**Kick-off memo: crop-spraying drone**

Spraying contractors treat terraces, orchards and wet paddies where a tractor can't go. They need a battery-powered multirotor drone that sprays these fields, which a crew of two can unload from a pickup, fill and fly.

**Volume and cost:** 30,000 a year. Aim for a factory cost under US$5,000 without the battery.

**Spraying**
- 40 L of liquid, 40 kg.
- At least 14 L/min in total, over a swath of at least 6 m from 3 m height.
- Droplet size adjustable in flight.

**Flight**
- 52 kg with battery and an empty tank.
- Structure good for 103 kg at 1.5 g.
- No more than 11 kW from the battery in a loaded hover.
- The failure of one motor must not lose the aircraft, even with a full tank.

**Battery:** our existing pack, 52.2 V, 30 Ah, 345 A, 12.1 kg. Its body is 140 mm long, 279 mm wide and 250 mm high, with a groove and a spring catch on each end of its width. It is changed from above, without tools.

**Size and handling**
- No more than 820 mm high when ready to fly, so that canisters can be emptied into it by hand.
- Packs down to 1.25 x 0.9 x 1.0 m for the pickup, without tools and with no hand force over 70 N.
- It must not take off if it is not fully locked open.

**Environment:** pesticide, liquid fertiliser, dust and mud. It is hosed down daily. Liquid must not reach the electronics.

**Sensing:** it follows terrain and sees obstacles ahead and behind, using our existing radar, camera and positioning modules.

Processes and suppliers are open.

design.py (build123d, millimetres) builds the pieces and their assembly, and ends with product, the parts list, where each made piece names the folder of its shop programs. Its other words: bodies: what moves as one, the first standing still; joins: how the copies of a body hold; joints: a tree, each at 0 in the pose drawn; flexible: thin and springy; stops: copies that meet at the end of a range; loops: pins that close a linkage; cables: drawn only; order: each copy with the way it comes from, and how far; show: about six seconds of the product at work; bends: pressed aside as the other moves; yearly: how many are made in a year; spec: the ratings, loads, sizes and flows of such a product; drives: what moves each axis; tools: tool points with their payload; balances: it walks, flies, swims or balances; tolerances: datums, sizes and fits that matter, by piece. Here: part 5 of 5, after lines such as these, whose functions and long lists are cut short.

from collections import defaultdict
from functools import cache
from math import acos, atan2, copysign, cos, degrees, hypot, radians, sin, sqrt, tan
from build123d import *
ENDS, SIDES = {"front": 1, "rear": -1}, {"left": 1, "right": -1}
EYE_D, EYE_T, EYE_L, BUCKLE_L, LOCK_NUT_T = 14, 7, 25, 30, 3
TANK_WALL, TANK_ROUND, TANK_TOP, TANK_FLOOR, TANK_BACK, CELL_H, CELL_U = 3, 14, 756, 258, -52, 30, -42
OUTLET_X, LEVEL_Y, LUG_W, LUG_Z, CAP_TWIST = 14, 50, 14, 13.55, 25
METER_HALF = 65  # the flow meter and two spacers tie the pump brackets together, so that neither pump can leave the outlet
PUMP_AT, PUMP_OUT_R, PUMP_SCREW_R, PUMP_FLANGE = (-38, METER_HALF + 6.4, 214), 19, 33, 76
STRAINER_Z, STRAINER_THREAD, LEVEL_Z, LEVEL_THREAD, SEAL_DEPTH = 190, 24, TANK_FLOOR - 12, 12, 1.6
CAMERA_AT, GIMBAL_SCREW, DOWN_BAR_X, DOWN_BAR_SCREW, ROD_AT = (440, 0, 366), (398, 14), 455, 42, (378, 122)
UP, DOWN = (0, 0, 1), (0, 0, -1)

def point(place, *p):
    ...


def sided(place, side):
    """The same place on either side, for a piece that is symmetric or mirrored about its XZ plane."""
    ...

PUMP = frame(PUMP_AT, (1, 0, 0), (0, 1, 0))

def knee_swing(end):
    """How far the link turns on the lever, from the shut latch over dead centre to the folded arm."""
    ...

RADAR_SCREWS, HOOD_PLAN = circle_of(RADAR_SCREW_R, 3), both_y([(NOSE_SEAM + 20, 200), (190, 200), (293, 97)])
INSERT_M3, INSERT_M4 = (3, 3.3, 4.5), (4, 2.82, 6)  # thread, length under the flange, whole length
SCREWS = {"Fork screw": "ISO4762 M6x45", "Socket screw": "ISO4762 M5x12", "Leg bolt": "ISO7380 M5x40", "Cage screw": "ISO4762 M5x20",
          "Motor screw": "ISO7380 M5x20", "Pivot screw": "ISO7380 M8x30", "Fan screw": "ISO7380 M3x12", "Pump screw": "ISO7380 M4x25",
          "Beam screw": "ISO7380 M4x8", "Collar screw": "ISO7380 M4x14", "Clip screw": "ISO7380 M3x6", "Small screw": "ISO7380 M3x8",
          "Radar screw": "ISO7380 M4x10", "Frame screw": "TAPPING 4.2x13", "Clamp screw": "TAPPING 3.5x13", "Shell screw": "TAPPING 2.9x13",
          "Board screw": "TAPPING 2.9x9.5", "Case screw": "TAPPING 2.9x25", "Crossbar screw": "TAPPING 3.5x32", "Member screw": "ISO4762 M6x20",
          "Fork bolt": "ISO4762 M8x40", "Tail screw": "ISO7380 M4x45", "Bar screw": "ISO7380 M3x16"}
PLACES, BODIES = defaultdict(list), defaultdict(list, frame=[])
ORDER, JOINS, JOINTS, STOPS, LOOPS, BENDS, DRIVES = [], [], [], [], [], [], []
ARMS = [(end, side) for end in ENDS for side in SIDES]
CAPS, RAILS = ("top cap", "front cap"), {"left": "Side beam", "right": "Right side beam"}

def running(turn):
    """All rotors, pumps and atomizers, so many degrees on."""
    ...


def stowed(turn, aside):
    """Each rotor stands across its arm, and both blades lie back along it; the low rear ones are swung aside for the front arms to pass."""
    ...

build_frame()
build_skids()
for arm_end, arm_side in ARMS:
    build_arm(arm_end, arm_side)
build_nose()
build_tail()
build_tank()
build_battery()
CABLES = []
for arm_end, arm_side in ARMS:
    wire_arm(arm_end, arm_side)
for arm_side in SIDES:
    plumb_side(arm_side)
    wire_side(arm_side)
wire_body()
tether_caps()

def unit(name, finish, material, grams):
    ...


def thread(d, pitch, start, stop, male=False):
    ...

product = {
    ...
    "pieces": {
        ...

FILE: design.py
        "Radar base": unit("phased-array radar 12 V 15 W", "#3c3e42 paint", "aluminium", 230)
        | {"threads": [thread(4, 0.7, (*at, 0), (*at, 10)) for at in RADAR_SCREWS]},
        "Radar drum": unit("phased-array radar 12 V 15 W", "#9a9ea4 plastic", "PC", 330),
        "RTK antenna": unit("RTK helix antenna with receiver, 12 V 1 W", "#9a9ea4 plastic", "ASA", 35)
        | {"threads": [thread(14, 1, (0, 0, 0), (0, 0, -8), True)]},
        "Antenna nut": unit("panel nut M14 x 1", "brass", "brass C360", 3) | {"threads": [thread(14, 1, (0, 0, 0), (0, 0, 4))]},
        "Rod antenna": unit("rod antenna 2.4 and 5.8 GHz", "#1d1e20 plastic", "ABS", 14) | {"threads": [thread(8, 0.75, (0, 0, 0), (0, 0, 8), True)]},
        "Rod nut": unit("panel nut M8 x 0.75", "brass", "brass C360", 1.8) | {"threads": [thread(8, 0.75, (0, 0, 0), (0, 0, 4))]},
        "Stereo camera": unit("sealed stereo camera module 12 V 1 W", "#1d1e20 plastic", "PC", 12),
        "Stereo bar": unit("downward stereo camera bar 12 V 2 W", "#3c3e42 plastic", "PC", 70),
        "Threaded insert": unit("flanged knurled insert M3", "brass", "brass C360", 0.6) | {"threads": [thread(3, 0.5, (0, 0, 0), (0, 0, 4.5))]},
        "Lamp body": unit("twin LED lamp 12 V 10 W", "#3c3e42 paint", "aluminium", 40),
        "Lamp lens": unit("twin LED lamp 12 V 10 W", "chrome", "glass", 3),
        "Gimbal fork": unit("pilot camera with tilt gimbal motor 12 V 4 W", "#45484c plastic", "PC", 110)
        | {"threads": [thread(3, 0.5, (0, s * GIMBAL_SCREW[1], 0), (0, s * GIMBAL_SCREW[1], -8)) for s in (1, -1)]},
        "Pilot camera": unit("pilot camera with tilt gimbal motor 12 V 4 W", "#2b2c2f paint", "aluminium", 70),
        "Tank plug": unit("sealed keyed connector 60 V 15 A, 12 poles", "#d9731f plastic", "PA6", 24),
        "Boot": unit("corrugated conduit NW 20", "black rubber", "TPE", 6),
        "Lock sensor": unit("inductive proximity switch 6 x 6 x 25, side-sensing, 1.5 mm on steel, 12 V, NPN open collector", "#1d1e20 plastic", "PBT-GF30", 4),
        "Left-hand lock nut": unit("thin nut ISO 4035 M6, left-hand", "stainless steel", "stainless steel 304", 1.4)
        | {"threads": [thread(6, 1, (0, 0, 0), (0, 0, LOCK_NUT_T))]},
        "Lock nut": {"bought": "ISO4035 M6", "finish": "stainless steel"},
        "Fork dowel": {"bought": "ISO2338 8x32", "finish": "stainless steel"},
        "Tube dowel": {"bought": "ISO2338 4x6", "finish": "stainless steel"},
        "Washer M5": {"bought": "ISO7089 M5", "finish": "stainless steel"},
        "Washer M8": {"bought": "ISO7089 M8", "finish": "stainless steel"},
        "Controller socket": unit("sealed right-angle board socket, 5 poles 60 V 100 A and 3 signal poles", "#1d1e20 plastic", "PA6", 20),
        "Thermal pad": unit("self-adhesive thermal pad, putty grade, 6 W/mK, 46 x 20 x 2", "#8d93a0 rubber", "silicone", 5),
        "Supply plug": unit("sealed keyed plug, 2 poles 60 V 100 A and 3 signal poles", "#1d1e20 plastic", "PA6", 8),
        "Motor plug": unit("sealed keyed plug, 3 poles 60 V 100 A", "#1d1e20 plastic", "PA6", 9),
        "Sensor boss": unit("spin-weld tank boss M12 x 1.5", "#e9e6e2 plastic", "HDPE", 5)
        | {"threads": [thread(LEVEL_THREAD, 1.5, (0, 0, SEAL_DEPTH), (0, 0, 15))]},
        "Sensor seal": {"bought": "ORING 12x2", "material": "rubber FKM"},
        "Strainer": unit("screw-in strainer M24 x 2, 50 mesh", "#1d1e20 plastic", "PP", 16)
        | {"threads": [thread(STRAINER_THREAD, 2, (0, 0, SEAL_DEPTH), (0, 0, 11), True)]},
        "Strainer seal": {"bought": "ORING 24x2", "material": "rubber FKM"},
        "Pump spacer": unit("hexagon spacer M4 x 130, 8 across flats", "aluminium", "aluminium", 18)
        | {"threads": [thread(4, 0.7, (0, 0, s * METER_HALF), (0, 0, s * (METER_HALF - 12))) for s in (1, -1)]},
        "Nut M4": {"bought": "ISO10511 M4", "finish": "stainless steel"},
        "Trunk grommet": unit("slit three-way cable grommet 22 mm", "black rubber", "rubber EPDM", 2),
        "Case insert": unit("flanged knurled insert M4", "brass", "brass C360", 1.4) | {"threads": [thread(4, 0.7, (0, 0, 0), (0, 0, INSERT_M4[2]))]},
        **{name: {"bought": size, "finish": "stainless steel"} for name, size in SCREWS.items()},
    },
    "bodies": BODIES,
    "joins": JOINS,
    "joints": JOINTS,
    "stops": STOPS,
    "loops": LOOPS,
    "bends": BENDS,
    "drives": DRIVES,
    "tolerances": {"together": [[RAILS[side], f"{end.title()} {side} fork"] for end, side in ARMS]},
    "tools": [{"on": "Tank-1", "at": (85, 0, 520), "payload_kg": 40}],
    "balances": True,
    # Rails. Battery, 52.2 V, 30 Ah: 200 A in a loaded hover. It passes the pack's fuse and switch, the blade plug and two 35 mm2 leads to the power board's
    #   350 A terminals; two pairs of 25 mm2 trunks inside the side beams, 50 A each in hover and 160 A for seconds, go on to the distribution board.
    #   The speed controllers measure their currents, and the flight controller holds the sum to 345 A: all eight motors at their rated torque.
    #   The pack's gauge reports charge, cell voltages and temperature over CAN, by a 4 mm lead from the blade plug to the power board.
    #   12 V, 3.5 A, four converters, each behind its own fuse: A, lamps and arm locks 2 A; B, front radar, radio and cameras 3 A; valves and tank sensors 1.3 A;
    #   rear radar and RTK 1.5 A. The flight controller draws from A and B through diodes. 12 V, 1 A: in each speed controller. 3.3 V: at each processor.
    # Rotor motors, 8 x 4 kW, 24 A in hover and 80 A for seconds: a speed controller each, fed from its nearer board through its own slow 60 A fuse by two
    #   6 mm2 silicone wires and a CAN lead, through boot, hinge and tube to a keyed plug; the stator's three 6 mm2 wires end in a second plug.
    #   They run without encoders or brakes.
    # Nose to tail, a 5 mm lead in each beam: on the right CAN and the rear arm locks, from the avionics board; on the left valves and atomizer speeds, from the spray board.
    # Pumps, 2 x 60 W, 5 A fuse: drivers inside the motors; spray board, 5 mm lead under the left beam, tank plug, the flow meter's hub, 4 mm leads.
    # Atomizers, 2 x 500 W, 12 A fuses, and valves, 12 V: drivers inside the motors; power board, a 4.8 mm lead through each rear arm and lance.
    # Load cells, level sensor and flow meter: inputs of the spray board. Front arm locks, radio and lamps: avionics board.
    # Radars and RTK: 12 V and CAN sockets of the distribution and power boards. Cameras: power and video by a coaxial lead each, to the radio and vision module.
    # Stop: the button on the battery opens the pack's switch, and so cuts every drive.
    "cables": CABLES,
    "order": ORDER,
    "show": [{"move": running(1080) | {"camera tilt": 70}, "light": True, "seconds": 3.5, "steady": True},
             {"move": stowed(1080, 50) | {"camera tilt": 0}, "seconds": 1},
             {"move": {f"front {side} link": knee_swing("front") for side in SIDES}, "seconds": 1},
             {"move": {f"rear {side} link": knee_swing("rear") for side in SIDES} | stowed(1080, 4), "seconds": 1}],
    "spec": {"grams": 52000, "size": [None, None, 820], "volts": 52.2, "watts": 11000,
             "flows": [{"of": "water", "bar": 2, "in": (OUTLET_X, 0, TANK_FLOOR), "out": tuple(point(sided(PUMP, side), -PUMP_OUT_R, 0, -30)), "bore": 5} for side in SIDES],
             "loads": [{"on": f"Motor cage-{k}", "newtons": 380, "way": UP} for k in (1, 3, 5, 7)]},  # 103 kg at 1.5 g
}
